Subject: Circulating pump for heating and cooling plant rooms

Hello,

We equip plant rooms in larger buildings and need a close-coupled end suction pump, with pump and motor as one unit, to move heating and cooling water. We expect to take 3,000 a year.

Each pump should deliver at least 11 L/s at 6.5 m of head and run continuously. The system works at up to 10 bar and 105 °C, and we test it at one and a half times that pressure. The pipes end in flat-faced ASME B16.1 Class 125 flanges, 3 in at the inlet and 2 1/2 in at the outlet. The inlet pipe arrives level and the outlet pipe leaves straight up. Our two gauges and the drain hose have 1/4 NPT ends.

Space is tight. The unit may be 300 mm wide. From the inlet flange's face to the wall behind there are 650 mm, and within that our fitters must get at the impeller and shaft seal without disturbing a pipe. Two people carry the unit in, so it may weigh 60 kg at most. It stands on a level concrete pad.

Rooms reach 40 °C, and condensate drips from the pipes above. The pump itself must not drip steadily. A 12 mm test finger must reach neither the fan nor a live part. We service once a year, bearings included, with the unit in place.

Supply is three-phase, 60 Hz, at 230 V on some sites and 460 V on others, through 1/2 in conduit from below. We also keep spare motors, so yours must interchange with any NEMA 145JM motor: face, shaft end and foot holes.

We know that you build both pumps and motors. We understand that your light-metal foundry runs only one general-purpose alloy, and that you assemble by hand on simple fixtures.

Regards,
Plant Equipment Purchasing

**Design reasoning**

## What the plant room asks

I aim about a tenth above the duty, at 12.2 L/s and 7.3 m. The water power is 12.2 × 9.81 × 7.3 = 874 W. At an estimated 70% efficiency the shaft needs 1.25 kW, so a 2 hp motor suits. At 1,750 rpm it gives 1,491 W / 183.3 rad/s = 8.1 N m.

For pressure I take 12 bar at work and 18 bar on test. The other hard cases are a motor that must come out backward in a short space, and condensate falling on it.

## Choices that the room decides

| Question | Chosen | Alternative | Why it loses |
|---|---|---|---|
| Speed | Four poles, 155 mm impeller | Two poles | The same 14.2 m/s at the rim needs only 77.5 mm at 3,500 rpm. An eye cut to 50 mm would take water at 6.2 m/s, against 2.6 m/s through 78 mm |
| Outlet | On the centre line | Tangential | The flange would reach 101 + 89 = 190 mm to one side. With the foot's 132 mm on the other, that is already 322 mm |
| Opening | Joint behind the impeller | Removable inlet end | The inlet pipe would have to move |
| Standing | Feet on the casing | Common baseplate | A 500 × 270 × 10 mm steel plate adds 10.6 kg, for about 65 kg |
| Shaft seal | Mechanical seal | Packing | Packing needs a steady drip |

The casing therefore stays between the pipes, which need their own supports, and carries the unit on two gusseted feet. The motor hangs on the cover, its own foot 71 mm above the pad. Eight screws free the cover. The impeller's skirt then has 78 mm to travel before it clears the casing. On that way 34 kg of motor, cover and impeller need carrying, and I estimate that they balance within 10 mm of the motor foot's front edge. Two steel runners, bolted under that foot, therefore reach forward to the motor's face. They end 1 mm above the pad, so that an uneven pad can't strain the cover. Shims must fill this gap before the eight screws come out.

## The water's path

The impeller is closed, with six vanes at about 23 degrees. The scroll starts on a 170 mm circle, 1.1 times the impeller, and its outer wall is 11 mm thick. A diffuser bends its flow back to the centre line.

Bronze rings run round both skirts with 0.45 mm of play on the diameter. The rear one, with six 5 mm balance holes, relieves thrust. I estimate that the two gaps leak 6 to 7% of the flow.

## Keeping the pressure in

At 12 bar the 162 mm spigot carries 24.7 kN, or 3.1 kN a screw. Tightened to 24 N m, each 3/8 in screw clamps with about 12.6 kN. At 18 bar the load is 37 kN, so 64 of the 101 kN remain. The joint is iron on iron, and an O-ring on the spigot seals it.

The tongue between scroll and diffuser ties the scroll's two walls together, so it is a 50 degree wedge, rounded to a 6 mm radius at its nose, that flares into both. I estimate 105 MPa there and 120 MPa in the cover at 18 bar. Both are still to be proved. At 12 bar the cover sees 120 × 12/18 = 80 MPa. With grey iron of 207 MPa, 207/80 = 2.6 is too little, as brittle iron usually gets a factor of 4 or more. Both castings are therefore poured in ductile iron 65-45-12: 448/80 = 5.6, at the cost of larger feeders.

## Shaft end, seal and thrust

The shaft follows NEMA 145JM. A bronze sleeve keeps water off it, and the impeller is clamped between sleeve and end washer, with an O-ring at each. One key carries 8.1 N m / 11.1 mm = 730 N.

Inlet pressure on the 31.75 mm sleeve pushes the rotor toward the fan with up to 950 N. A circlip passes this to the 6206 bearing, and the bearing's cap passes it to two M5 screws, 475 N each. The rear 6203 floats on a wave washer, so the shaft can grow with heat.

Between seal and motor, a rubber deflector throws stray drops out through the cover's windows.

## The motor

The stator has 36 slots, each with 48 wires of 0.9 mm. At 2.9 A a wire carries 4.6 A/mm². Nine leads reach a six-pole strip, so either voltage can be linked.

The frame is a rolled tube, bored from the front to the stator's rear end, and again for the rear shield. Vents lie below the shaft line, with the front shield's rim behind them, and a 6 mm drain opens on each side of the core. The fan's radial blades work in either direction.

The rotor cage has to be A380, the foundry's one alloy. It conducts less well than pure aluminium, so the rotor slips more. I estimate about 1,690 rpm at full load. Head falls with the square of speed, to 7.3 × (1,690/1,750)² = 6.8 m at 11.8 L/s.

## Pieces and how they are made

Castings and mouldings should repay their tools at 3,000 a year. The blanks of frame, foot, cowl and lid are cut by laser and need no blanking dies.

| Pieces | Material | Process and what it asks |
|---|---|---|
| Casing, cover | Ductile iron 65-45-12 | Sand-cast with cores, turned, drilled; drafted walls |
| Front shield | Cast iron | Sand-cast without a core, so it is an open ribbed dish |
| Impeller | Phosphor bronze | Sand-cast round one core, turned, broached, balanced |
| Wear rings, sleeve | Phosphor bronze | Turned from tube |
| Impeller washer | Stainless steel 303 | Turned from bar |
| Shaft | C45 | Turned, milled, ground between centres |
| Motor frame | S235 | Laser-cut, rolled, welded, then bored |
| Motor foot, strap | DC01 | Laser-cut, formed, welded to the frame |
| Motor runners | DC01 | Laser-cut, two bends |
| Window guards | DC01 | Laser-cut, rolled |
| Nameplate bracket | S355 | Laser-cut, one bend |
| Nameplates | Aluminium 5052 | Laser-cut |
| Stator and rotor cores | M400-50A | Stamped 0.5 mm sheets, interlocked |
| Rotor cage | A380 | Die-cast into the raw rotor stack |
| Rear shield, bearing cap, terminal box | A380 | Die-cast; drafted, with turned seats or tapped holes |
| Fan | PA6-GF30 | Moulded; bore broached parallel |
| Cowl, box lid | DC01 | Drawn in one stroke, so shallow with rounded edges |
| Windings | Copper | Wound on a stepped former, varnished |
| Slot liners and wedges | Polyester film | Die-cut, formed hot |
| Phase papers | Aramid paper | Die-cut, folded |
| Box gasket, lid gasket, deflector | Foam, CR, EPDM | Die-cut |

Bought: the mechanical seal (rated 12 bar and 121 °C), bearings, wave washer, grounding ring, circlips, key, O-rings, the end screw's copper sealing ring, plugs, grease nipples, terminal strip with its bridge and twin ferrules for 230 V, wire, grommet, lacing and fasteners.

## Building it by hand

1. Weld foot, strap and nuts to the frame, then bore it, so that welding can't distort the seats.
2. Wind, lace and varnish the stator. Press it in to the frame's shoulder and feed the leads out.
3. Shrink the cast rotor onto the shaft, grind and balance it. Add cap, bearings and front shield.
4. Insert the rotor. Fit rear shield, through bolts, fan and cowl, then the terminal box and its wiring.
5. Slide on deflector and sleeve. Screw on the cover with its wear ring and seal seat.
6. Add seal head, key, spring, impeller, washer and end screw.
7. Fit the casing and tighten its screws crosswise. Plug and pressure-test. Bolt on runners and guards, paint and fix the plates. Pack the bridge and three ferrules for 230 V with the pump.

## Check against the brief

- **11 L/s at 6.5 m:** to be tested. The design point is 12.2 L/s at 7.3 m; the estimate with the A380 cage is 11.8 L/s at 6.8 m.
- **10 bar, 15 bar on test:** to be tested; prove the first casting at 18 bar and section its tongue. The seal is rated for only 12 bar, so its maker must confirm 15 bar with the shaft at rest, or another seal must be chosen.
- **105 °C:** to be tested. The seal is rated for 121 °C, but there the expansion of the bronze sleeve and hub raises the end screw's load from 8 to an estimated 16 kN. On 50 mm² that is 320 MPa. Annealed 304 yields at about 205 MPa, so the screw must be ordered cold-worked, with a yield of 450 MPa.
- **Flanges and 1/4 NPT ports:** met, with two gauge taps and a drain. As B16.1 asks, the level inlet has a 190.5 mm rim and four holes on 152.4 mm, the upright outlet 177.8 and 139.7 mm.
- **300 mm wide:** met, 272 mm over the lid's screws.
- **650 mm to the wall, pipes untouched:** met; 502 mm long plus 78 mm of withdrawal is 580 mm.
- **60 kg:** not shown yet. The estimate of 54.5 kg dry leaves only 5.5 kg, so the first unit must be weighed.
- **Concrete pad:** met once bolted down through the feet's four 14.5 mm holes. The overhanging 34 kg pull the two front bolts with at most 34 × 9.81 × 118/95.5 = 412 N.
- **40 °C room, continuous running:** to be tested; the winding's temperature isn't proved.
- **Dripping condensate:** to be tested. The two drains must stay open.
- **No steady drip:** to be tested. The seal must never run dry.
- **Test finger:** met. Grille slots are 6 mm wide, with the fan 10.5 mm behind them, frame vents 11 mm high, with the front shield's rim behind them, and the gap under the cowl 4.9 mm. Through the cover's open windows a hand could touch the turning shaft, so two perforated half-bands with 6 mm holes close them, up to a gap of 10.5 mm before the cover's flange. They let drops out, but have to come off to reach the motor's screws.
- **Yearly service in place:** met for access, with a nipple and a relief plug at each bearing. The estimated grease interval is 10,000 hours, and a year has 8,760.
- **230 and 460 V, conduit from below:** met. A 22.2 mm hole in the box's bottom wall takes the conduit. The pump comes wired for 460 V. For 230 V the leads are relinked with one bridge and three twin ferrules, which are packed with each pump.
- **NEMA 145JM:** met at face (114.3 mm pilot, 149.2 mm bolt circle), shaft end (22.2 mm across, 108 mm long) and foot (holes 139.7 × 127 mm apart, 88.9 mm below the shaft).
- **3,000 a year, by hand:** tooling and hours not costed.

design.py (build123d, millimetres) builds the pieces and their assembly, and ends with product, the parts list, where each made piece names the folder of its shop programs. Its other words: bodies: what moves as one, the first standing still; joins: how the copies of a body hold; joints: a tree, each at 0 in the pose drawn; springs: their two ends; order: each copy with the way it comes from, and how far; show: about six seconds of the product at work; stands: false if it is held, hung or bolted down; mounted: what a wall, door or bench holds; in_place: wound, tied or threaded where it sits; yearly: how many are made in a year; spec: the ratings, loads, sizes and flows of such a product; drives: what moves each axis; tools: tool points with their payload; harnesses: wires and cables with their ends, holds and runs, cut to length; tolerances: datums, sizes and fits that matter, by piece. Part 1 of 4:

FILE: design.py
"""Close-coupled end suction pump, 3 x 2 1/2 x 6 in, on a 2 hp four-pole NEMA 145JM motor."""

import math

from build123d import *


# Pieces on the shaft line are built with Z along the shaft toward the inlet and Y up.
# Angles run from X (the far side) over the top, the way the shaft turns: clockwise seen from the motor.

# ---- Main sizes; stations along the shaft count from the outlet's centre line
AXIS_HEIGHT = 160
INLET_FACE = 98
OUTLET_FACE = 207  # above the shaft
CASING_BACK = -40
MOTOR_FACE = -105
EDGE_BREAK, THIN_BREAK = 0.5, 0.3  # at 45 degrees, on the castings' cut edges that a hand meets; the last: on the front shield's thin flange

# ---- Threads: major diameter, pitch, tap drill
UNC_3_8 = (9.525, 1.588, 8.0)  # 3/8-16 UNC
UNC_5_16 = (7.938, 1.411, 6.5)  # 5/16-18 UNC
M3, M4, M5, M6, M8_FINE = (3, 0.5, 2.5), (4, 0.7, 3.3), (5, 0.8, 4.2), (6, 1, 5.0), (8, 1, 7.0)
# Taper threads to ASME B1.20.1 also have a taper-reamed mouth. They are drawn plain, at the major diameter midway along a tight joint
NPT_1_4 = (13.3, 1.411, 11.1, 11.5)  # 1/4-18 NPT, pitch diameter 12.49 at the mouth
NPT_1_8 = (10, 0.941, 8.6, 8.8)  # 1/8-27 NPT, pitch diameter 9.49 at the mouth
PIPE_TAPER, TAP_LEAD = "1:16", 2  # the last: pitches that are reamed beyond the thread
CLEAR_3_8, CLEAR_M4, CLEAR_M5, DRILL_POINT = 10.5, 4.5, 5.5, 118

# ---- Standard heads: across, high, and for a socket its key and the head's edge; washers: bore, outside, thickness
HEX_M5, PAN_M3, PAN_M5 = (8, 3.5), (5.6, 2.4), (9.5, 3.7)
SOCKET_M5, BUTTON_M4, DRIVE_HEAD = (8.5, 5, 4, 0.4), (7.6, 2.2, 2.5, 2), (4.1, 1.7)
WELD_NUT_FLATS, WELD_NUT_HIGH, WELD_NUT_COLLAR, WELD_NUT_HOLE = 10, 4, (6.9, 0.7), 7  # DIN 929 M5, and the hole that centres it
WASHER_M5, LOCK_WASHER_M5, LOCK_WASHER_M4 = (5.3, 10, 1), (5.3, 10, 0.6), (4.3, 8, 0.5)  # ISO 7089; DIN 6797 J, toothed, drawn pressed flat
RELIEF_PLUG_LONG, RELIEF_PLUG_KEY = 8, 4  # DIN 906 M8 x 1

# ---- Casing
IRON_GRADE = "ASTM A536 65-45-12"  # of casing and cover, which hold the pressure: ductile, 448 MPa at least
INLET_BORE, INLET_RIM, INLET_CIRCLE, INLET_THICK = 76.2, 190.5, 152.4, 22  # ASME B16.1 Class 125, 3 in, flat face
OUTLET_BORE, OUTLET_RIM, OUTLET_CIRCLE, OUTLET_THICK = 63.5, 177.8, 139.7, 18  # ASME B16.1 Class 125, 2 1/2 in, flat face
FLANGE_HOLE, FLANGE_BOLTS = 19.05, (4, 45)  # the last: how many, and the angle of the first
SCROLL_WALL, OUTLET_WALL = 11, 7  # for 12 bar at work and 18 on test
CHAMBER_D, CHAMBER_FRONT = 162, 13.5  # the impeller's room, which also locates the cover
CASING_LEAD_IN = (1, 3)  # for the cover's O-ring: depth, length
CHAMBER_FLAT_R, CHAMBER_EYE = 75, 16  # from this radius inward its front wall follows the shroud, to this station
NECK_R, NECK_BLEND, DISH_ROOM = 55, 22, 18.5
BOLT_RING_R, BOLT_RING_DEEP, BOLT_BOSS_R, BOLT_BOSS_BLEND = 94, 37, 10.5, 8
CASING_SCREWS, CASING_SCREW_R, CASING_SCREW_START = 8, 94, 22.5
CASING_TAPPED = (14.5, 17)  # deep, drilled
SCROLL_BACK, SCROLL_BACK_INSIDE = 26, 17  # the back wall is thick enough for the blind screw holes
SCROLL = {90: (97, 18, 27.5), 240: (120.5, 31.5, 30.5), 390: (137.5, 36.5, 33)}  # angle: outer radius, half height, reach toward the inlet
SCROLL_FRONT_INSIDE = {90: 11, 240: 18, 390: 21}  # the front wall is thickest beside the tongue
SCROLL_START, SCROLL_SPLIT, SCROLL_END, SCROLL_STEP = 75, 180, 390, 15
DIFFUSER_KNEE, DIFFUSER_STEPS, DIFFUSER_LEAVES = (36, 119), 7, 80  # the last: the angle at which it leaves the bolt ring
CROTCH_WEB, CROTCH_ARC = [(70, -30), (93, -30), (112, -20), (112, 18), (70, 26)], 25  # between scroll and diffuser: radius, station
BASE_CIRCLE, THROAT_BACK, THROAT_FRONT, THROAT_CORNER = 170, -13, 12, 8  # the scroll starts at 1.1 impeller diameters
# The tongue ties the scroll's two walls. It is a thick wedge, whose long inner flank spreads their pull.
TONGUE_ANGLE, TONGUE_R, TONGUE_NOSE = 74, 100, 6  # the centre and the radius of its nose
TONGUE_HEADING, TONGUE_WEDGE, TONGUE_LONG = 140, 50, 80  # the way that its outer flank runs, the angle between its flanks, their length
TONGUE_FLARE, TONGUE_LEAN, TONGUE_SECTIONS = 6.5, -55, range(-18, 19, 2)  # at the throat's sides it reaches so much further, this way
TONGUE_WIDE, TONGUE_RUN_OUT = 27.5, 44  # the thin lip ahead of it is cut away so wide and so far
BEAD_HIGH, BEAD_WIDE, BEAD_BLEND, DIFFUSER_BEAD, DIFFUSER_BEAD_HIGH = 5, 9, 2, 0.35, 3.3
ARROW_TAIL, ARROW_HEADING, ARROW_DEEP, ARROW_DRAFT = (91, 57, 35.5), 123, 6, 10
ARROW_SIDE, ARROW_TIP = [(0, 2.5, 0.8), (20, 2.5, 3.5), (20, 9, 0.8)], (44, 0, 0.8)  # along, across, corner radius
FRONT_WALL, RING_BEAD_R, RING_BEAD_CREST, RING_BEAD_BLEND, RING_BEAD_TILT = 27, 85.5, 33.5, 2.5, (225, 1.3)  # the last: about which diameter, degrees
NECK_BEADS, NECK_BEAD_WIDE, NECK_BEAD_KNEE = {0: 31, 90: 31.5, 180: 31, 270: 31}, 8, 18  # angle: station of the crest on the front wall
DRAFT, PARTING_CROWN, CAST_EDGE = 1.2, 100, 2
BLEND, NARROW_BLEND, RIB_BLEND, FLANGE_BLEND = 3, 3.5, 4, 5
RIB, RIB_EDGE, CROSS_RIB_EDGE, RIB_SPAN = 10, 2.5, 3.5, (56, 197)  # the last: from and to, above the shaft
SIDE_RIB = [(-57, 205), (-32, 160, 80), (-32, 116, 50), (-77, 50), (3, 50), (3, 205)]  # across, up, corner radius
CROSS_RIB = [(205, 48), (149, 48, 40), (105, 34, 60), (50, 31), (50, -33), (120, -33, 30), (146, -45, 40), (205, -45)]  # up, station, corner radius
FOOT_LONG, FOOT_WIDE, FOOT_GAP, FOOT_THICK, FOOT_CORNER = 121, 264, 121, 12, 4
FOOT_HOLES, FOOT_HOLE = (212, 70), 14.5  # across, along
FOOT_WEB, FOOT_WEB_HIGH, FOOT_WEB_LEAN, FOOT_WEB_TAPER = 9.5, 86, 20, 33
FOOT_KNEE = (4, 5)  # where the web starts to taper: height above the pad, radius
FOOT_GUSSET_TIP, FOOT_GUSSET_TAPER = 134, 28  # it runs out in the pad's toe
PORT_BOSS_R, PORT_THREAD, PORT_DRILLED = 12, 12, 32
OUTLET_TAP, OUTLET_TAP_FACE = 172, 55
DRAIN_TAP, DRAIN_FACE = -111, 38
INLET_TAP, INLET_TAP_WAY = 80, 8
PLUG_1_4, PLUG_1_8 = (-9, 4, 9.5, 9), (-6, 3.5, 7.1, 6)  # ASME B16.14: thread from and to, square, head

# ---- Impeller and its two wear rings
# At 1750 rpm the rim runs at 14.2 m/s and lifts 12.2 l/s by about 8 m for 1.3 kW; the rated duty is 7.3 m (193 gpm at 24 ft).
IMPELLER_D, IMPELLER_OUTLET, SHROUD = 155, 15, 3.5  # trimmed to 6.10 in
EYE_D, SKIRT_D, SKIRT_FRONT, SKIRT_PLAY = 78, 88, 38, 0.45
HUB_D, HUB_BACK, HUB_FRONT = 40, -22, 9
HUB_NOSE = -25.5  # a step of the sleeve's diameter, which centres the seal's spring retainer
# Sleeve and washer enter the hub's two sockets and bear on their floors, metal on metal; an O-ring in a groove seals each.
HUB_SOCKET, HUB_SOCKET_PLAY, HUB_MOUTH, SLEEVE_STOP, WASHER_SEAT = 29, 0.1, (0.4, 1.1), -15, 4  # the last two: the floors' stations
HUB_ORING, HUB_GROOVE, HUB_SPIGOT_D = (26, 1.5), (26.7, 2), HUB_SOCKET - HUB_SOCKET_PLAY  # bore and cord; root and width, to ISO 3601-2
VANES, VANE_START, VANE_THICK, VANE_ROOT = 6, 20, 3, 2
VANE_R, VANE_CENTRE, VANE_ARC = 64, 30, (78, 67)  # circular vanes, 23 degrees at the eye and at the rim
BALANCE_HOLE, BALANCE_R, BALANCE_START = 5, 29, 35
WEAR_RING_D, WEAR_RING_LONG, WEAR_RING_SEAT, BACK_RING_SEAT, WEAR_RING_TIGHT = 96, 12, 39, -25, 0.08
WEAR_RING_BORE = SKIRT_D + SKIRT_PLAY + WEAR_RING_TIGHT  # as turned; the press closes it to the skirt's play
CHAMFER, LEAD_IN = 0.8, (0.5, 1.5)  # a lead-in's depth and length

# ---- Cover with motor adapter
COVER_D, COVER_THICK = 228, 13.5  # its flange lies on the casing, metal on metal
COVER_ORING, COVER_GROOVE, COVER_ORING_AT = (156, 3), (157.4, 3.9), -33  # a static seal on the spigot: bore and cord; root and width
COVER_FRONT, COVER_WALL, COVER_HOLLOW_R = -15, 8, 69
SEAL_ROOM_R, SEAL_HUB_R = (35, 28), (41.5, 32)  # toward the impeller and toward the motor
FLUSH_ANGLE, FLUSH_FACE, FLUSH_AT = 45, 44, 44.5  # a tap aimed at the seal faces, its station from the motor face
FLUSH_BOSS_R, FLUSH_WAY, FLUSH_TAPPED = 9, 4, (8, 11)  # the last: deep, drilled
COVER_BACK = CASING_BACK - COVER_THICK
ADAPTER_THICK, LEG_WIDE, LEG_THICK, LEG_R = 11, 28, 9, (70, 83)  # the last: at the motor and at the cover
ADAPTER_BORE, THROAT_D, THROAT_AT, SPIGOT_PLAY, PILOT_PLAY = 76, 35, 20, 0.05, 0.05
WEEP_HOLE, WEEP_R = 6, 54  # drains the pilot's recess at its lowest point
PILOT_D, PILOT_HIGH, MOTOR_CIRCLE = 114.3, 3.2, 149.2  # NEMA 145JM face
SCREW_LONG, SCREW_FLATS, SCREW_HEAD = 25.4, 14.29, 6  # hex cap screws 3/8-16 x 1
WASHER_BORE, WASHER_D, WASHER_THICK = 10.3, 18.5, 1.6
# Two perforated half-bands on the adapter's rim close its windows
GUARD_SHEET, GUARD_WIDE, GUARD_AT, GUARD_ARC, GUARD_CORNER = 1.21, 40, 21, 178, 2  # the third: the band's middle, from the motor face
GUARD_HOLE, GUARD_ROWS, GUARD_COLUMNS = 6, (-4, 5, 14), range(-80, 81, 8)  # stations from the band's middle, degrees
GUARD_SCREWS, GUARD_SCREW_AT, GUARD_TAPPED = (-30, 30, 150, 210), 6, (10, 12)  # the last: deep, drilled

# ---- Shaft end to NEMA 145JM, from the motor face
SHAFT_END, IMPELLER_SEAT_D, IMPELLER_BORE = 108, 22.2, 22.225
SLEEVE_STEP, SLEEVE_SEAT_D, SLEEVE_BORE = 51, 25.37, 25.4
SLEEVE_SHOULDER, SHAFT_NECK_D = 35, 29.36
KEY, KEY_LONG, KEY_FLOOR, KEYSEAT_LONG = 4.76, 22.2, 8.5, 42
KEYWAY, SHAFT_TAPPED = (4.78, 13.4), (22, 27)  # wide and high from the axis; deep and drilled

# ---- Sleeve and 1 1/4 in bellows seal
SLEEVE_D, SLEEVE_FRONT_BORE, SLEEVE_MOUTH, SLEEVE_NOSE = 31.75, 22.3, 0.4, (0.3, 1)
SLEEVE_SEAT_LONG = SLEEVE_STEP - SLEEVE_SHOULDER + 1
SLEEVE_SLOT, SLEEVE_SLOT_DEEP = 4.9, 4.2  # through the spigot's wall, short of the O-ring's groove
SCREW_RING = (10, 14, 1)  # DIN 7603
SLEEVE_END, SLEEVE_SPIGOT_LONG = SLEEVE_STOP - MOTOR_FACE - SLEEVE_SHOULDER, SLEEVE_STOP - HUB_NOSE + 0.3  # its shoulder clears the hub's nose
SLEEVE_LONG, SLEEVE_GROOVE_AT, WASHER_GROOVE_AT = SLEEVE_END - SLEEVE_SPIGOT_LONG, SLEEVE_END - 6.7, 2.4
ORING, ORING_AT, ORING_GROOVE_D, ORING_GROOVE = (25, 1.5), 8, 27.7, 2  # between sleeve and shaft
SEAL_LONG, SEAT_D, SEAT_THICK = 41.3, 47.63, 11.1
SEAL_FACE = HUB_BACK - SEAL_LONG
CERAMIC_D, CERAMIC_BORE, CERAMIC_THICK = 43, 33.4, 9
CARBON_D, CARBON_LONG = 43, 9
SHELL_SHEET, SHELL_STEP, BELLOWS_TAIL_D, BELLOWS_END = 0.6, 15.3, 36, 23.5
SPRING_WIRE, SPRING_D, SPRING_TURNS, RETAINER_SHEET = 2.8, 44.6, 3.5, 0.8  # 50 long when free, 70 N as fitted
IMPELLER_WASHER_BORE, IMPELLER_WASHER_THICK, IMPELLER_WASHER_EDGE = 10, 9.5, 2
DEFLECTOR_BORE, DEFLECTOR_D, DEFLECTOR_THICK, DEFLECTOR_AT = 28, 52, 3, 14  # it stands in the adapter's windows

# ---- Motor frame; stations from the motor face
FRAME_D, FRAME_FRONT, FRAME_LONG = 168.2, -3, 232
FRAME_SHEET, FRAME_BORE, FRAME_LEAD_IN, CORE_TIGHT, FRAME_SPIGOT_PLAY = 3.42, 162.8, 0.5, 0.1, 0.05
FRAME_R, FRAME_BACK, SPIGOT_R = FRAME_D / 2, FRAME_FRONT - FRAME_LONG, (FRAME_BORE - FRAME_SPIGOT_PLAY) / 2
FRAME_RAW, FRAME_REAR_SEAT = FRAME_D - 2 * FRAME_SHEET, 7  # between the stator and the rear shield's seat it stays as the mandrel sizes it
FRAME_SEAM, DRAIN_HOLE, DRAINS_AT = 258, 6, (-52, -222)  # the seam lies under the foot, beside a drain at the lowest point on each side of the core
BASE_DROP, BASE_ACROSS, BASE_HOLE = 88.9, 139.7, 8.7  # NEMA 143 and 145 foot
BASE_FRONT, BASE_LONG, BASE_WIDE, BASE_SHEET, BASE_CORNER = -63.3, 152.4, 162, 3.04, 8
BASE_HOLES = (12.7, 114.3, 139.7)  # from the foot's front edge
BASE_CRADLE, BASE_SLOPE, BASE_LAND = 28, 60, 3.5  # degrees, degrees, flat beside the cradle
# On two runners of the foot's sheet the motor slides back; they start at the motor face and end 1 mm above the pad
RUNNER_HIGH, RUNNER_WIDE, RUNNER_LONG, RUNNER_INNER = 70, 33, 215, 48  # the last: from the shaft line to the web
RUNNER_SCREW_LONG, RUNNER_SCREW_HEAD, RUNNER_NUT_HIGH = 15.875, (12.7, 5.3), 6.7  # 5/16-18 x 5/8
STRAP_AT, STRAP_WIDE, STRAP_SHEET, STRAP_FROM, STRAP_ARC, STRAP_CORNER = -208, 20, 1.52, 62, 29, 2
RATING_AT, RATING_WIDE, RATING_SHEET, RATING_MID, RATING_ARC = -80, 69, 0.76, 153.5, 67
RATING_PINS = (-30, -19, 19, 30)  # degrees from the plate's middle
DRIVE_SCREW_D, DRIVE_SCREW_LONG, DRIVE_SCREW_HOLE, DRIVE_SCREW_CLEAR = 2.3, 3.2, 2.2, 2.8  # type U No. 2; its flutes, 2.5 across, are drawn at their mean
VENTS, VENT_HIGH, VENT_LONG, VENT_CORNER = (4.5, 17, 29.5), 11, 22.5, 1.5  # degrees under the shaft line
VENT_ANGLES = [angle for below in VENTS for angle in (360 - below, 180 + below)]
FRONT_NIPPLE_AT, REAR_NIPPLE_AT, REAR_NIPPLE_ANGLE, NIPPLE_SEAT, NIPPLE_ROOM = -9, -12, 104, 80.5, 11
TIE_R, TIE_LONG, CORNERS = 76, 222, (45, 135, 225, 315)  # through bolts

# ---- Bearings
FRONT_BEARING, FRONT_BEARING_AT = (30, 40.2, 62, 16, 9.525, 9), -29  # 6206: bore, inner ring, outside, width, ball, balls
REAR_BEARING, REAR_BEARING_PLAY, REAR_SHOULDER = (17, 24.4, 40, 12, 6.75, 8), 0.02, -8  # 6203; the shoulder from the frame's rear end
WAVE_OD, WAVE_ID, WAVE_SHEET, WAVE_HIGH, WAVE_PRESSED = 39.6, 33.2, 0.5, 1.9, 0.2  # the last: how far its crests are drawn into the bearing
REAR_BEARING_AT = FRAME_BACK + REAR_SHOULDER + WAVE_HIGH
FRONT_CLIP = (28.6, 1.5, 5, 3.5, 2, 4, 4.2)  # DIN 471: groove, thickness, lug, back, plier hole, lug width, gap
FAN_CLIP = (14.3, 1, 3.6, 2.2, 1.7, 3.4, 3.3)

# ---- End shields and bearing cap
IRON_STOCK, DIE_STOCK = 2, 0.6  # on the faces that are turned
IRON_DRAFT, DIE_DRAFT, POCKET_DRAFT, WINDOW_DRAFT, DIE_BLEND = 1.5, 2.5, 3.5, 6, 0.8
FRONT_SPIGOT, FRONT_WALL_BACK, FRONT_HUB_R, FRONT_RIB, FRONT_RIB_END = -17, -8, 39, 6, -17
FRONT_HUB_END, FRONT_SHOULDER = FRONT_BEARING_AT + 0.1, FRONT_BEARING_AT + FRONT_BEARING[3]
FRONT_SHAFT_HOLE, GREASE_ROOM_D, GREASE_ROOM_FLOOR = 30.6, 55, -5
BAFFLE_R, BAFFLE_WALL, BAFFLE_END, BAFFLE_TOP, BAFFLE_HIGH = 78, 5.5, -30, 1, 46
TIE_BOSS_R, TIE_BOSS_END, TIE_BOSS_CLEAR, TIE_BOSS_BLEND = 9.5, -42, 0.3, 2.5
MOTOR_TAPPED, TIE_TAPPED, NIPPLE_TAPPED = (16, 19), (11, 13.5), 7.5  # deep, drilled
FRONT_GREASE_WAY, REAR_GREASE_WAY = 55, 66.5  # deep, from the nipple's seat
RELIEF_ANGLE, RELIEF_TAPPED, RELIEF_BOSS = REAR_NIPPLE_ANGLE + 180, 11, 15  # under each bearing, a plugged way out for old grease
FRONT_RELIEF_AT, FRONT_RELIEF_WAY = -8, 55
REAR_RELIEF_AT, REAR_RELIEF_WAY, REAR_RELIEF_RIB = -13.5, 69.5, (10.5, 10)  # the last: wide, high
CAP_SCREW_R, CAP_SCREW_SEAT, CAP_SCREW_LONG, CAP_SCREW_SUNK = 38, -2.3, 40, 10
CAP_D, CAP_EAR, CAP_THICK, CAP_RELIEF, CAP_BORE = 65, 13, 12, 1.5, 36.8
CAP_FLANGE, CAP_CUP_D, CAP_BOSS, CAP_RIB = 4, 60, 10, 8
GROUND_RING_D, GROUND_RING_THICK, GROUND_RING_TIGHT = 54, 7.5, 0.08
REAR_DEEP, REAR_WALL, REAR_SPIGOT, REAR_HUB_R, REAR_HUB_END, REAR_SHAFT_HOLE = 20, 3.5, 6, 23.5, 7, 17.8
REAR_BOSS, REAR_BOSS_END, REAR_RIB, REAR_RIB_HIGH, REAR_GREASE_RIB = 10.4, -3, 2.6, 11, (7, 9)  # the last: wide, high
REAR_CORED_R, REAR_CORED_WIDE, REAR_CORED_DEEP, REAR_CORED_GAP = 20, 3.2, 9, 22  # the last: degrees to each side of the grease ways
REAR_VENTS, REAR_VENT_R, REAR_VENT = (0, 180, 252), 56, (34, 14)

# ---- Stator and rotor
CORE_FRONT, CORE_LONG, CORE_BORE, AIR_GAP, CORE_SHEET = -80, 100, 95, 0.35, 0.5
CORE_NOTCH, CORE_DUCT = 6, (24, 4.4)  # for a through bolt; wide and deep for the cooling air
SLOTS, SLOT_MOUTH, SLOT_TOP, SLOT_ROUND_AT, SLOT_ROUND = 36, 2.5, 48.4, 59.4, 3.2  # the yoke's flux passes between their bottoms and the notches
SLOT_PITCH = 360 / SLOTS
SLOT_FLANK = SLOT_PITCH / 2  # so that the teeth have parallel sides
LINER, LINER_CUFF = 0.25, 3
WEDGE, WEDGE_LAP, WEDGE_FOLD = 0.35, 3.5, 0.7  # its legs lie so far down inside the liner; the outer radius of their folds
GROUPS, GROUP_START, COILS, COIL_SPAN = 3, 115, 3, 7  # groups in each tier; the smallest coil's span in slots
PAPER, PAPER_WIDE, PAPER_ARC, PAPER_FOLD = 0.25, 24, 360 / GROUPS, 0.8  # the last: the outer radius of a flap's fold
INNER_TIER = (49.4, 59.6)  # radii of the coils' ends
PAPER_R = INNER_TIER[1] + PAPER  # where the papers of the two tiers meet
OUTER_TIER = (PAPER_R + PAPER, 70)
COIL_NECK = (INNER_TIER[0], 62, 0.46)  # where a coil leaves its slot: radii, and width in slot pitches
COIL_PACKING, COIL_EYE, COIL_CORNER = 0.98, 0.3, 0.35  # in slot pitches
COIL_PINCH = 0.22  # degrees by which a group's end draws in on each side, for the flaps of the phase papers
COIL_SPREAD, COIL_HIGH, COIL_LINK = 6, 7.4, 2
COIL_CROWN, END_TURN_START = ((COIL_SPAN - 1) / 2 - COIL_EYE) * SLOT_PITCH, CORE_LONG / 2 + LINER_CUFF
LACING_WIDE, LACING_THICK, LACING_BEND, LACING_STITCHES = 2, 0.4, 2, range(-50, 60, 20)  # the last: degrees from an outer group's middle
CONDUCTORS, WIRE_D, AMPS = 48, 0.9, 2.9  # in each slot; linked for 460 V a phase has 288 turns, and takes 1.6 A idle and 2.7 A at 1.5 kW
BARS, BAR_OUTER, BAR_INNER = 28, (43.8, 2.4), (31, 1.2)  # centre and radius of a bar's two ends
SKEW = SLOT_PITCH  # the bars twist by one stator slot
END_RING_R, END_RING_THICK, END_RING_DRAFT = (28, 46.6), 7, 3.5
ROTOR_FINS, ROTOR_FIN, ROTOR_FIN_HIGH = 7, (13, 3.8, 1.2), 12  # long, thick, corner
ROTOR_BORE, ROTOR_TIGHT, COLLAR_D, TAIL_D = 32, 0.05, 36, 23
ROTOR_STOCK = 0.2  # on the stack's bore and outside while the cage is cast into it

# ---- Fan and cowl
COWL_AT, COWL_D, COWL_SHEET, COWL_STRAIGHT, COWL_DRAFT = -243, 181, 1.52, 23, 1
COWL_DEEP, COWL_CONE, COWL_KNEE, COWL_EDGE = 56, 40, 16, 10
COWL_SCREWS, COWL_SCREW_AT, LUG_WIDE = (90, 210, 330), -6, 14
LUG_HOLLOW_R, LUG_TAPPED = 82.4, 10
COWL_NOTCH = (20, 11, 7)  # round the grease nipple and the relief plug: wide, deep, corner
GRILLE_RINGS, GRILLE_SLOT, GRILLE_BRIDGE = {20: 6, 30: 6, 40: 12, 50: 12}, 6, 6  # radius: slots
FAN_AT, FAN_D, FAN_BORE, FAN_FLAT, FAN_HUB = -258, 152, 15, 6, 20
FAN_WALL, FAN_BLEND, FAN_DRAFT = 2.8, 1, 0.8
FAN_DISC_AT, FAN_FLOOR_R, FAN_CONE_R, FAN_CONE, FAN_KNEE = -3, 15, 34, 20, 12  # the disc is dished toward the grille
FAN_WAIST, FAN_TIGHT = -11, 0.1  # where the disc joins the hub; the bore is broached parallel, and is pressed on over its whole length
FAN_GATE_R = 11.5  # the gate stands on a rib beside the hub's flat, outside the shaft's shoulder
FAN_BLADES, FAN_BLADE_R, FAN_BLADE_THICK, FAN_BLADE_END = 9, (20, 73), 2.2, -29
FAN_BLADE_EDGE = [(76, -14), (64, FAN_BLADE_END, 4), (36, FAN_BLADE_END, 20), (16, -14)]  # radius, station, corner radius

# ---- Terminal box: X along the shaft, Y up, Z out from the frame's skin
BOX_AT, BOX_WIDE, BOX_HIGH, BOX_DEEP, BOX_CORNER = -193, 69, 99, 48.7, 6
BOX_WALL, BOX_DRAFT, BOX_ROOM_DRAFT, BOX_SADDLE, POST_R, STRIP_POST_R = 2.5, 1, 1.2, 20, 5, 3.2
BOX_BOSS_R, BOX_CORED, STRIP_CORED = 3.4, (4.6, 10), (3.4, 10)  # the last two: across, and the height at which they end
BOX_GASKET, BOX_GASKET_SQUEEZED, BOX_GASKET_WIDE, BOX_GASKET_ARC = 2, 1.3, 73, 74  # it shows as a rim round the box's base
BOX_GASKET_R = FRAME_R + BOX_GASKET / 2  # here it keeps its flat length
BOX_LAND, BOX_LAND_ROOM = (30, 10, 2), 0.5  # under each screw the box stands on the bare frame: long, high, corner; the gasket's gap round it
LID_GASKET, LID_GASKET_SQUEEZED = 1, 0.82
LID_SHEET, LID_SKIRT, LID_PLAY, LID_EDGE, LID_SCREWS = 1.21, 5, 0.7, 2.5, (56, 87)
LID_TAPPED, STRIP_TAPPED, EARTH_TAPPED = (10, 12), (8, 9.5), (10, 11.5)  # deep, drilled
LEAD_HOLE_X, LEAD_HOLE, LEAD_WINDOW = -20.5, 12, 18  # level with the crown of the rear end turns, so that the leads reach it in one bend
BOX_SCREW_ANGLES, BOX_SCREW_SEAT = (170, 190), 4.2  # their nuts and tips stand clear of the leads
STRIP_Y, STRIP_SEAT, STRIP_SCREWS = 17, 22, 40  # the supply runs straight up from the conduit into the lower row
EARTH_AT, CONDUIT_AT, CONDUIT_HOLE = (16, -24, 12), 28, 22.225  # hole for 1/2 in conduit
STRIP_POLES, STRIP_PITCH, STRIP_WIDE, STRIP_HIGH, STRIP_TUBE, STRIP_BORE, STRIP_CLAMPS = 6, 10, 21, 17.5, 5.4, 3.5, 9.6
STRIP_MID, STRIP_BLOCK, STRIP_RECESS = 5.9, 9.4, 3  # a raised base and recessed tubes give over 8 mm of creepage
STRIP_SCREW_LONG, BOX_SCREW_LONG, EARTH_SCREW_LONG, LID_SCREW_LONG = 16, 12, 10, 10
GROMMET_BORE, GROMMET_D, GROMMET_BARB, GROMMET_PANEL, GROMMET_LIP = 8, 16, 14.6, 3.5, 2  # it grips the nine leads, which are 8.4 across
POLES = [(k - (STRIP_POLES - 1) / 2) * STRIP_PITCH for k in range(STRIP_POLES)]

# ---- Motor leads
# Opposite groups are one phase: T1-T4 with T7-N7, T2-T5 with T8-N8, T3-T6 with T9-N9; N7 to N9 are linked as the star point.
# The groups of T1, T2 and T3 follow each other at 60 degrees, the way the shaft turns.
LEAD_WIRE, LEAD_D, SLEEVED_D, BUNDLE_PACKING = "AWG18 silicone 600 V", 2.32, 2.9, 1.2  # class H; the third: in the glass sleeve that covers its joint
GROUP_ENDS = {"Outer": [("T1", "T4"), ("T3", "T6"), ("T8", "N8")], "Inner": [("T7", "N7"), ("N9", "T9"), ("T2", "T5")]}  # in the order of their joints
JOINT_PLACES = {"Outer": (sum(OUTER_TIER) / 2, 10), "Inner": (sum(INNER_TIER) / 2, 30)}  # on the rear crown, under a stitch: radius, degrees from the group's middle
JOINT_LONG, STITCH_LONG = {"Outer": 22, "Inner": 20.5}, 21  # free lengths: from a joint to the next stitch, and from stitch to stitch
STAR_POINT, STAR_LINKS = "N8", {"N7": 22, "N9": 22}  # the last free length of each link
LEAD_EXIT = 185  # the leads come round from both sides, and lift off before the stitch at this angle
LIFTED_LONG = {"stitch 165": 32, "stitch 205": 41, "T5": 42}  # free lengths from where they lift off to the grommet
# Behind the grommet the leads part into a bundle for each row of the strip; the upper one passes under it, between its posts.
# Each bundle's length, a point on its way, its breakout and its direction there. From the upper breakout T7 to T9 reach poles 1 to 3 as well.
BREAKOUTS = {"lower": (25, (-16, -4, 11), (-8, -8, 15), (4, -1, 1)), "upper": (34, (-15, 5, 11), (-10, 22, 12), (0, 1, 0))}
# Each lead turns into its clamp in a loop through these points: share of its way along the shaft, Y, Z
LOOPS = {"lower": [(0.8, -8, 22)], "upper": [(0.3, 35, 10), (0.8, 41, 19)]}
# Each lead's colour, its pole and row as linked for 460 V, and the free length of its loop
LEADS = {"T1": ("blue", 1, "upper", 41), "T2": ("white", 2, "upper", 37), "T3": ("orange", 3, "upper", 37),
         "T4": ("yellow", 4, "lower", 27), "T5": ("black", 5, "lower", 35), "T6": ("grey", 6, "lower", 43),
         "T7": ("pink", 4, "upper", 41), "T8": ("red", 5, "upper", 48), "T9": ("brown", 6, "upper", 56)}
FERRULE_D = 1.7  # DIN 46228, for 1 mm2
FERRULE_MID = STRIP_MID - (STRIP_BORE - FERRULE_D) / 2

# ---- Pump nameplate: X along its slope, Y out from the shaft
PLATE_LEAN, PLATE_WIDE, PLATE_HIGH, PLATE_SHEET, PLATE_CORNER, PLATE_MID = 41, 62, 72, 1.52, 4.5, (22, -18.5)
BRACKET_SHEET, BRACKET_WIDE, BRACKET_MID, BRACKET_SHELF, BRACKET_LONG, BRACKET_TAB, BRACKET_CORNER = 3.04, 56, 22, 117.5, 60, 40, 3
BRACKET_SCREW_AT, BRACKET_SCREW_LONG = 90 + CASING_SCREW_START, 28.6  # this casing screw is 1/8 in longer

BASE = (Align.CENTER, Align.CENTER, Align.MIN)
HANG = (Align.CENTER, Align.CENTER, Align.MAX)


# ================================================================ Shared sketches and tools


def polar(r, angle):
    return r * math.cos(math.radians(angle)), r * math.sin(math.radians(angle))


def rise(run, angle):
    return run * math.tan(math.radians(angle))


def radial(angle, r, z):
    """A plane on a cylinder about Z that looks outward; its X lies along the shaft."""
    return Plane(origin=(*polar(r, angle), z), x_dir=(0, 0, 1), z_dir=(*polar(1, angle), 0))


def outline(*corners, on=Plane.XZ):
    """A closed sketch through corners (u, v) or (u, v, radius); on XZ these are radius and station."""
    with BuildSketch(on) as sketch:
        Polygon(*[corner[:2] for corner in corners], align=None)
        for u, v, *radius in corners:
            if radius:
                fillet(sketch.vertices().sort_by_distance((u, v, 0))[0], radius[0])
    return sketch.sketch


def mirrored(corners):
    """The other half of an outline that is symmetric about its u axis."""
    return [(u, -v, *radius) for u, v, *radius in corners[::-1]]


def corners_of(builder, way):
    """The edges at which a part's faces meet in a hollow corner (way 1) or a ridge (way -1); smooth joints are left out."""
    sides = {}
    for face in builder.faces():
        for edge in face.edges():
            sides.setdefault(edge, []).append(face.normal_at(edge @ 0.5))
    return ShapeList(edge for edge, (first, *second) in sides.items() if second and way * second[0].cross(first).dot(edge % 0.5) > 0.2)


def inside_corners(builder):
    return corners_of(builder, 1)


def outside_corners(builder):
    return corners_of(builder, -1)


def tapped(thread, deep, drilled):
    """The room of a tapped hole that runs down Z."""
    with BuildPart() as hole:
        Cylinder(thread[0] / 2, deep, align=HANG)
        Cylinder(thread[2] / 2, drilled, align=HANG)
    return hole.part


def pipe_port(thread, deep, drilled):
    """The room of a drilled, taper-reamed and taper-tapped port that runs down Z."""
    with BuildPart() as port:
        add(tapped(thread, deep, drilled))
        Cylinder(thread[3] / 2, deep + TAP_LEAD * thread[1], align=HANG)
    return port.part


def bolt_hole(d, thick):
    """The room of a hole that runs down Z through a flange, with both its edges broken."""
    r, mouth = d / 2, d / 2 + 2 * EDGE_BREAK
    with BuildPart() as hole:
        revolve(outline((0, EDGE_BREAK), (mouth, EDGE_BREAK), (r, -EDGE_BREAK), (r, EDGE_BREAK - thick), (mouth, -EDGE_BREAK - thick), (0, -EDGE_BREAK - thick)), Axis.Z)
    return hole.part


def ring(bore, outside, thick):
    with BuildPart() as part:
        with BuildSketch():
            Circle(outside / 2)
            Circle(bore / 2, mode=Mode.SUBTRACT)
        extrude(amount=thick)
    return part.part


def oring_groove(root, wide):
    """The room of an O-ring's groove round a spigot, about its middle."""
    with BuildPart() as groove:
        Cylinder(root / 2 + wide, wide)
        Hole(root / 2)
    return groove.part


def rib(sketch, thick, edge):
    """A cast rib about its sketch, with rounded edges."""
    with BuildPart() as part:
        extrude(sketch, amount=thick / 2, both=True)
        fillet([e for side in part.faces().filter_by(Plane(sketch.face())) for e in side.edges()], edge)
    return part.part


def saddle(thick, wide, arc, corner, r=FRAME_R):
    """A sheet that lies on the motor frame or another cylinder, about X."""
    with BuildPart() as part:
        with BuildSketch(Plane.XZ.rotated((0, 0, -arc / 2))):
            with Locations((r + thick / 2, 0)):
                Rectangle(thick, wide)
        revolve(axis=Axis.Z, revolution_arc=arc)
        fillet(part.edges().sort_by(SortBy.LENGTH)[:4], corner)
    return part.part


# ================================================================ Casing


def scroll_row(angle):
    """The scroll's section: centre x and y, heading, half height, reach toward the inlet and toward the motor, the same two inside, and its outer wall."""
    share = {a: math.prod((angle - b) / (a - b) for b in SCROLL if b != a) for a in SCROLL}
    r, high, front = (sum(share[a] * SCROLL[a][k] for a in SCROLL) for k in range(3))
    inside = sum(share[a] * SCROLL_FRONT_INSIDE[a] for a in SCROLL)
    return *polar(r - high, angle), angle + 90, high, front, SCROLL_BACK, inside, SCROLL_BACK_INSIDE, SCROLL_WALL


def diffuser_row(along):
    """The same for the diffuser, which widens from the scroll's end (0) to the round outlet (1)."""
    x, y, heading, *sizes = scroll_row(SCROLL_END)
    path = Edge.make_spline([(x, y, 0), (*DIFFUSER_KNEE, 0), (0, OUTLET_FACE, 0)], [(*polar(1, heading - 2), 0), (0, 1, 0)])
    place, way, eased = path @ along, path % along, along**2 * (3 - 2 * along)
    outlet = [OUTLET_BORE / 2 + OUTLET_WALL] * 3 + [OUTLET_BORE / 2] * 2 + [OUTLET_WALL]
    return place.X, place.Y, math.degrees(math.atan2(way.Y, way.X)), *[a + (b - a) * eased for a, b in zip(sizes, outlet)]


def waterway():
    """Sections from under the tongue to the near side, and from there to the outlet face."""
    first = [scroll_row(a) for a in range(SCROLL_START, SCROLL_SPLIT + 1, SCROLL_STEP)]
    rest = [scroll_row(a) for a in range(SCROLL_SPLIT, SCROLL_END, SCROLL_STEP)]
    return first, rest + [diffuser_row(k / DIFFUSER_STEPS) for k in range(DIFFUSER_STEPS + 1)]


def oval(x, y, heading, high, front, back):
    """An outline across the waterway, widest on the parting plane."""
    plane = Plane(origin=(x, y, 0), x_dir=(*polar(1, heading + 90), 0), z_dir=(*polar(1, heading), 0))
    points = [(polar(high, t)[0], polar(front if t < 180 else back, t)[1]) for t in range(0, 360, 20)]
    return Wire([Edge.make_spline([plane.from_local_coords(p) for p in points], periodic=True, parameters=list(range(len(points) + 1)))])


def scroll_skin(rows):
    return Solid.make_loft([oval(*row[:6]) for row in rows])


def scroll_room(rows):
    return Solid.make_loft([oval(x, y, heading, high - wall, front, back) for x, y, heading, high, _, _, front, back, wall in rows])


def bead(row, high):
    """A stiffening bead round one section of the waterway."""
    wide = high * BEAD_WIDE / BEAD_HIGH
    return rib(Face(oval(*row[:3], *[size + high for size in row[3:6]])), wide, 0.4 * wide)


def outlet_ribs():
    """Three ribs that carry the outlet flange: near side, front and rear."""
    with BuildPart() as ribs:
        add(rib(outline(*SIDE_RIB, on=Plane.XY), RIB, RIB_EDGE))
        add(rib(outline(*CROSS_RIB, on=Plane.YZ), BEAD_WIDE, CROSS_RIB_EDGE))
        with Locations((0, RIB_SPAN[0])):
            Box(OUTLET_RIM, RIB_SPAN[1] - RIB_SPAN[0], OUTLET_RIM, align=(Align.CENTER, Align.MIN, Align.CENTER), mode=Mode.INTERSECT)
        fillet(inside_corners(ribs), 2 * BLEND)
    return ribs.part


def foot_section(up):
    """The T of a foot's web and gusset, so far above its pad."""
    inner, half = FOOT_GAP / 2 - rise(up, FOOT_WEB_LEAN), FOOT_LONG / 2 + FOOT_CORNER
    web, tip, draft = inner + FOOT_WEB, FOOT_GUSSET_TIP - rise(up, FOOT_GUSSET_TAPER), rise(half, DRAFT)
    side = [(tip, RIB / 2, RIB_EDGE), (web + draft, RIB / 2, FLANGE_BLEND), (web, half), (inner, half)]
    return outline(*side, (inner - draft, 0, PARTING_CROWN), *mirrored(side), on=Plane.XZ.offset(AXIS_HEIGHT - FOOT_THICK - up))


def casing_foot():
    """The far foot: a pad, a leaning web along the shaft and a gusset across it."""
    half, toe, draft = FOOT_LONG / 2, FOOT_WIDE / 2, rise(FOOT_LONG / 2, DRAFT)
    top, head = FOOT_THICK - AXIS_HEIGHT, FOOT_THICK + FOOT_WEB_HIGH - AXIS_HEIGHT
    pad, plan = [(-AXIS_HEIGHT, -half - 1), (top, -half - 1)], [(0, -half), (toe - draft, -half, FOOT_CORNER)]
    flank = [(-AXIS_HEIGHT, -half), (top + FOOT_KNEE[0], -half, FOOT_KNEE[1]), (head, rise(FOOT_WEB_HIGH - FOOT_KNEE[0], FOOT_WEB_TAPER) - half)]
    with BuildPart() as foot:
        extrude(outline(*pad, (top + draft, 0, PARTING_CROWN), *mirrored(pad), on=Plane.YZ.offset(FOOT_GAP / 2 + FOOT_WEB - 2)), amount=toe, dir=(1, 0, 0))
        loft([foot_section(-FOOT_THICK), foot_section(FOOT_WEB_HIGH)], ruled=True)
        extrude(outline(*plan, (toe, 0, PARTING_CROWN), *mirrored(plan)), amount=AXIS_HEIGHT, dir=(0, -1, 0), mode=Mode.INTERSECT)
        fillet(inside_corners(foot), BLEND)
        extrude(outline(*flank, *mirrored(flank), on=Plane.YZ), amount=FOOT_WIDE, dir=(1, 0, 0), mode=Mode.INTERSECT)
        fillet(outside_corners(foot).filter_by_position(Axis.Y, 1 - AXIS_HEIGHT, head - 1), CAST_EDGE)
    return foot.part


def joint_face():
    """The outline of the casing's joint with the cover."""
    with BuildSketch() as seat:
        Circle(BOLT_RING_R)
        with PolarLocations(CASING_SCREW_R, CASING_SCREWS, CASING_SCREW_START):
            Circle(BOLT_BOSS_R)
        fillet(seat.vertices().filter_by(lambda v: abs(math.hypot(v.X, v.Y) - BOLT_RING_R) < 0.01 and abs(v.Y) > 1), BOLT_BOSS_BLEND)
    return seat.sketch


def bolt_ring(start, end):
    """The ring with the bosses for the casing screws, between two angles."""
    with BuildPart() as part:
        with BuildSketch(Plane.XY.offset(CASING_BACK)):
            add(joint_face())
        extrude(amount=BOLT_RING_DEEP, taper=-DRAFT)
        revolve(outline((0, -COVER_D), (COVER_D, -COVER_D), (COVER_D, 0), (0, 0), on=Plane.XZ.rotated((0, 0, start))), Axis.Z, end - start, mode=Mode.INTERSECT)
    return part.part


def ring_root(edges, start, end):
    """Of these edges, those on the bolt ring's outside between two angles."""
    def outside(edge):
        x, y, z = edge @ 0.5
        return z < CASING_BACK + BOLT_RING_DEEP - 0.1 and 0.05 < (math.degrees(math.atan2(y, x)) - start) % 360 < end - start - 0.05

    return edges.filter_by(outside)


def bead_root(edges):
    """Of these edges, those that don't lie on the bolt ring's buried front."""
    return edges.filter_by(lambda edge: abs(edge.center().Z - CASING_BACK - BOLT_RING_DEEP) > 0.01)

def casing_scroll():
    """The outside of the scroll and the diffuser, with outlet flange, ribs, bolt ring, beads and feet."""
    foot, under = casing_foot(), OUTLET_FACE - OUTLET_THICK
    wide, narrow, between = (SCROLL_SPLIT, DIFFUSER_LEAVES + 360), (90, SCROLL_SPLIT), (DIFFUSER_LEAVES, 90)
    with BuildPart() as scroll:
        # the wide part of the scroll, and the diffuser
        add(scroll_skin(waterway()[1]))
        revolve(outline((0, under), (OUTLET_RIM / 2, under, CAST_EDGE), (OUTLET_RIM / 2, OUTLET_FACE), (0, OUTLET_FACE), on=Plane.XY), Axis.Y)
        fillet(scroll.edges(Select.NEW), FLANGE_BLEND)
        add(outlet_ribs())
        fillet(scroll.edges(Select.NEW), RIB_BLEND)
        with BuildSketch():  # boss of the outlet gauge tap
            with Locations((0, OUTLET_TAP + OUTLET_THICK / 2)):
                SlotCenterToCenter(OUTLET_THICK, 2 * PORT_BOSS_R + 2, rotation=90)
        extrude(amount=OUTLET_TAP_FACE, taper=DRAFT)
        fillet(scroll.edges(Select.NEW), BLEND)
        add(bolt_ring(*wide))
        fillet(ring_root(scroll.edges(Select.NEW), *wide), FLANGE_BLEND)
        for side in (foot, foot.mirror(Plane.YZ)):
            add(side)
            fillet(scroll.edges(Select.NEW), RIB_BLEND)
        with Locations((0, DRAIN_TAP)):
            Cone(PORT_BOSS_R + 1, PORT_BOSS_R, DRAIN_FACE, align=BASE)
        fillet(scroll.edges(Select.NEW), BLEND)
        add(bead(diffuser_row(DIFFUSER_BEAD), DIFFUSER_BEAD_HIGH))
        fillet(bead_root(scroll.edges(Select.NEW)), BEAD_BLEND)
        # its narrow start, from the ribs on
        add(scroll_skin([scroll_row(angle) for angle in range(narrow[0], narrow[1] + 1, SCROLL_STEP)]))
        fillet(scroll.edges(Select.NEW).filter_by(lambda edge: edge.center().X < 0 and edge.center().Y > NECK_R), RIB_BLEND)
        add(bolt_ring(*narrow))
        fillet(ring_root(scroll.edges(Select.NEW), *narrow), NARROW_BLEND)
        add(bead(scroll_row(SCROLL_SPLIT), BEAD_HIGH))
        fillet(bead_root(scroll.edges(Select.NEW)), BEAD_BLEND)
        # the web between the two
        add(bolt_ring(*between))
        revolve(outline(*CROTCH_WEB, on=Plane.YZ), -Axis.Z, CROTCH_ARC)
        fillet(scroll.edges(Select.NEW).filter_by(lambda edge: abs(edge.center().Z) > DISH_ROOM), CAST_EDGE)
        with Locations((0, 0, DISH_ROOM)):  # room for the dished front wall
            Cylinder(RING_BEAD_R - 1, FRONT_WALL, align=BASE, mode=Mode.SUBTRACT)
    return scroll.part


def casing_front():
    """The dished front wall, whose ring bead rises as the scroll widens, and the inlet with its four beads and the boss of its gauge tap."""
    r, crest, back, sunk = RING_BEAD_R, RING_BEAD_CREST, INLET_FACE - INLET_THICK, NECK_R - NECK_BEAD_KNEE
    with BuildPart() as dish:
        revolve(outline((0, 8), (r - 1, 8), (r + 6.5, 17), (r + 3, crest, 3), (r - 3, crest, 2.5), (r - 3.8, FRONT_WALL, 4.5), (0, FRONT_WALL)), Axis.Z)
    with BuildPart() as front:
        add(dish.part.rotate(Axis((0, 0, crest), (*polar(1, RING_BEAD_TILT[0]), 0)), RING_BEAD_TILT[1]))
        revolve(outline((0, 12), (NECK_R, 12), (NECK_R, back, RIB_BLEND), (INLET_RIM, back), (INLET_RIM, INLET_FACE), (0, INLET_FACE)), Axis.Z)
        fillet(front.edges(Select.NEW), NECK_BLEND)
        with Locations(radial(0, 0, INLET_TAP)):
            Cylinder(PORT_BOSS_R, INLET_RIM + FLANGE_BLEND, align=BASE)
        fillet(front.edges(Select.NEW).filter_by_position(Axis.X, 0, INLET_RIM - FLANGE_BLEND), BLEND)
        for angle, top in NECK_BEADS.items():
            section = outline((sunk, CHAMBER_FRONT), (r, CHAMBER_FRONT), (r, top), (NECK_R + BEAD_HIGH, top, NECK_BEAD_KNEE), (NECK_R + BEAD_HIGH, back + 6), (sunk, back + 6))
            add(rib(section, NECK_BEAD_WIDE, BLEND), rotation=(0, 0, angle))
            fillet(front.edges(Select.NEW), CAST_EDGE)
        Cylinder(INLET_RIM / 2, INLET_FACE, align=BASE, mode=Mode.INTERSECT)
        fillet(front.edges(Select.NEW).filter_by_position(Axis.Z, crest, INLET_TAP), CAST_EDGE)
    return front.part


def casing_body():
    """The casing's outside, solid."""
    with BuildPart() as body:
        add(casing_scroll())
        add(casing_front())
        fillet(body.edges(Select.NEW).sort_by_distance((*polar(RING_BEAD_R, 135), FRONT_WALL))[0], RING_BEAD_BLEND)  # where the bead stands clear of the narrow scroll
        # the arrow that gives the direction of rotation
        arrow_face = Plane(origin=ARROW_TAIL, x_dir=(*polar(1, ARROW_HEADING), 0), z_dir=(0, 0, 1))
        extrude(outline(*ARROW_SIDE, ARROW_TIP, *mirrored(ARROW_SIDE), on=arrow_face), amount=-ARROW_DEEP, taper=-ARROW_DRAFT)
        fillet(body.edges(Select.NEW), BEAD_BLEND)
    return body.part


# Cover bore and impeller chamber, then the wear ring's seat, as radius and station
CASING_CHAMBER = [(CHAMBER_D / 2 + CASING_LEAD_IN[0], CASING_BACK), (CHAMBER_D / 2, CASING_BACK + CASING_LEAD_IN[1]), (CHAMBER_D / 2, CHAMBER_FRONT, 4)]
CASING_SEAT = [(CHAMBER_FLAT_R, CHAMBER_FRONT), (WEAR_RING_D / 2 + 5, CHAMBER_EYE), (WEAR_RING_D / 2, WEAR_RING_SEAT - WEAR_RING_LONG), (WEAR_RING_D / 2, WEAR_RING_SEAT),
               (SKIRT_D / 2 + 1, WEAR_RING_SEAT), (SKIRT_D / 2 + 1, SKIRT_FRONT + 3), (INLET_BORE / 2, SKIRT_FRONT + 3)]
PORTS = [Plane(origin=(0, OUTLET_TAP, OUTLET_TAP_FACE)), Plane(origin=(0, DRAIN_TAP, DRAIN_FACE)), radial(0, INLET_RIM / 2, INLET_TAP)]
FOOT_AT_HOLES = FOOT_THICK + rise((FOOT_LONG - FOOT_HOLES[1]) / 2, DRAFT)  # the pad's thickness there, with its draft


def tongue():
    """The round-nosed wedge between scroll and diffuser, which flares into both walls"""
    middle, half = (THROAT_FRONT + THROAT_BACK) / 2, (THROAT_FRONT - THROAT_BACK) / 2
    apex = Rot(0, 0, TONGUE_HEADING) * Pos(*polar(-TONGUE_NOSE / polar(1, TONGUE_WEDGE / 2)[1], TONGUE_WEDGE / 2))
    section = outline((0, 0, TONGUE_NOSE), (TONGUE_LONG, 0), polar(TONGUE_LONG, TONGUE_WEDGE), on=Plane(Pos(*polar(TONGUE_R, TONGUE_ANGLE), middle) * apex))
    with BuildPart() as wedge:
        loft([Pos(*polar(TONGUE_FLARE * abs(z / half) ** 3, TONGUE_LEAN), z) * section for z in TONGUE_SECTIONS])
    return wedge.part


def casing_rooms():
    """The inside of the narrow scroll, of the wide scroll and the diffuser round the tongue, and the throat round the impeller"""
    narrow, wide = waterway()
    with BuildPart() as throat:
        revolve(outline((0, THROAT_BACK), (BASE_CIRCLE / 2, THROAT_BACK, THROAT_CORNER), (BASE_CIRCLE / 2, THROAT_FRONT, THROAT_CORNER),
                        (CHAMBER_FLAT_R, THROAT_FRONT), (0, 0)), Axis.Z)
    with BuildPart() as diffuser:
        with BuildSketch(radial(TONGUE_ANGLE, CHAMBER_FLAT_R + 1, (THROAT_FRONT + THROAT_BACK) / 2)):
            Ellipse(TONGUE_WIDE / 2, TONGUE_RUN_OUT)
        extrude(amount=TONGUE_R + TONGUE_NOSE - CHAMBER_FLAT_R - 1)
        add(scroll_room(wide))
        add(tongue(), mode=Mode.SUBTRACT)
    return [scroll_room(narrow), diffuser.part, throat.part]


def make_casing():
    with BuildPart() as casing:
        add(casing_body())
        revolve(outline((0, CASING_BACK), *CASING_CHAMBER, *CASING_SEAT, (INLET_BORE / 2, INLET_FACE), (0, INLET_FACE)), Axis.Z, mode=Mode.SUBTRACT)
        soles, *_, outlet_face = casing.faces().filter_by(Plane.XZ).group_by(Axis.Y)
        inlet_face = casing.faces().filter_by(Plane.XY).group_by(Axis.Z)[-1]
        chamfer([edge for face in (*soles, *outlet_face, *inlet_face) for edge in face.edges()], EDGE_BREAK)
        for room in casing_rooms():
            add(room, mode=Mode.SUBTRACT)
        with Locations((0, 0, INLET_FACE)):
            with PolarLocations(INLET_CIRCLE / 2, *FLANGE_BOLTS):
                CounterSinkHole(FLANGE_HOLE / 2, FLANGE_HOLE / 2 + EDGE_BREAK, INLET_THICK + 1, 90)
        with Locations(radial(90, OUTLET_FACE, 0)):
            Cone(OUTLET_BORE / 2 - EDGE_BREAK, OUTLET_BORE / 2 + EDGE_BREAK, 2 * EDGE_BREAK, align=HANG, mode=Mode.SUBTRACT)
            with PolarLocations(OUTLET_CIRCLE / 2, *FLANGE_BOLTS):
                add(bolt_hole(FLANGE_HOLE, OUTLET_THICK), mode=Mode.SUBTRACT)
        with Locations(Plane.XZ.offset(AXIS_HEIGHT)):
            with GridLocations(*FOOT_HOLES, 2, 2):
                add(bolt_hole(FOOT_HOLE, FOOT_AT_HOLES), mode=Mode.SUBTRACT)
        with Locations(Plane.YX.offset(-CASING_BACK)):
            with PolarLocations(CASING_SCREW_R, CASING_SCREWS, CASING_SCREW_START):
                add(tapped(UNC_3_8, *CASING_TAPPED), mode=Mode.SUBTRACT)
        with Locations(*PORTS):
            add(pipe_port(NPT_1_4, PORT_THREAD, PORT_DRILLED), mode=Mode.SUBTRACT)
        with Locations(PORTS[1].offset(-PORT_DRILLED)):  # the drain's drill ends in the scroll's floor
            Cone(0, NPT_1_4[2] / 2, rise(NPT_1_4[2] / 2, 90 - DRILL_POINT / 2), align=HANG, mode=Mode.SUBTRACT)
        with Locations(PORTS[2].offset(-PORT_DRILLED)):
            CounterSinkHole(INLET_TAP_WAY / 2, NPT_1_4[2] / 2, PORT_DRILLED, DRILL_POINT)
    return casing.part


def make_wear_ring():
    bore, outside = WEAR_RING_BORE / 2, (WEAR_RING_D + WEAR_RING_TIGHT) / 2
    with BuildPart() as wear_ring:
        revolve(outline((bore + CHAMFER, 0), (outside, 0), (outside, WEAR_RING_LONG - LEAD_IN[1]), (outside - LEAD_IN[0], WEAR_RING_LONG),
                        (bore, WEAR_RING_LONG), (bore, CHAMFER)), Axis.Z)
    return wear_ring.part


def make_pipe_plug(thread, start, end, square, head):
    with BuildPart() as plug:
        with Locations((0, 0, start)):
            Cylinder(thread[0] / 2, end - start, align=BASE)
        chamfer(plug.edges().filter_by(GeomType.CIRCLE), CHAMFER)
        with BuildSketch(Plane.XY.offset(end)):
            RectangleRounded(square, square, 1.8)
        extrude(amount=head)
        fillet(plug.edges().group_by(Axis.Z)[-1], CHAMFER)
    return plug.part
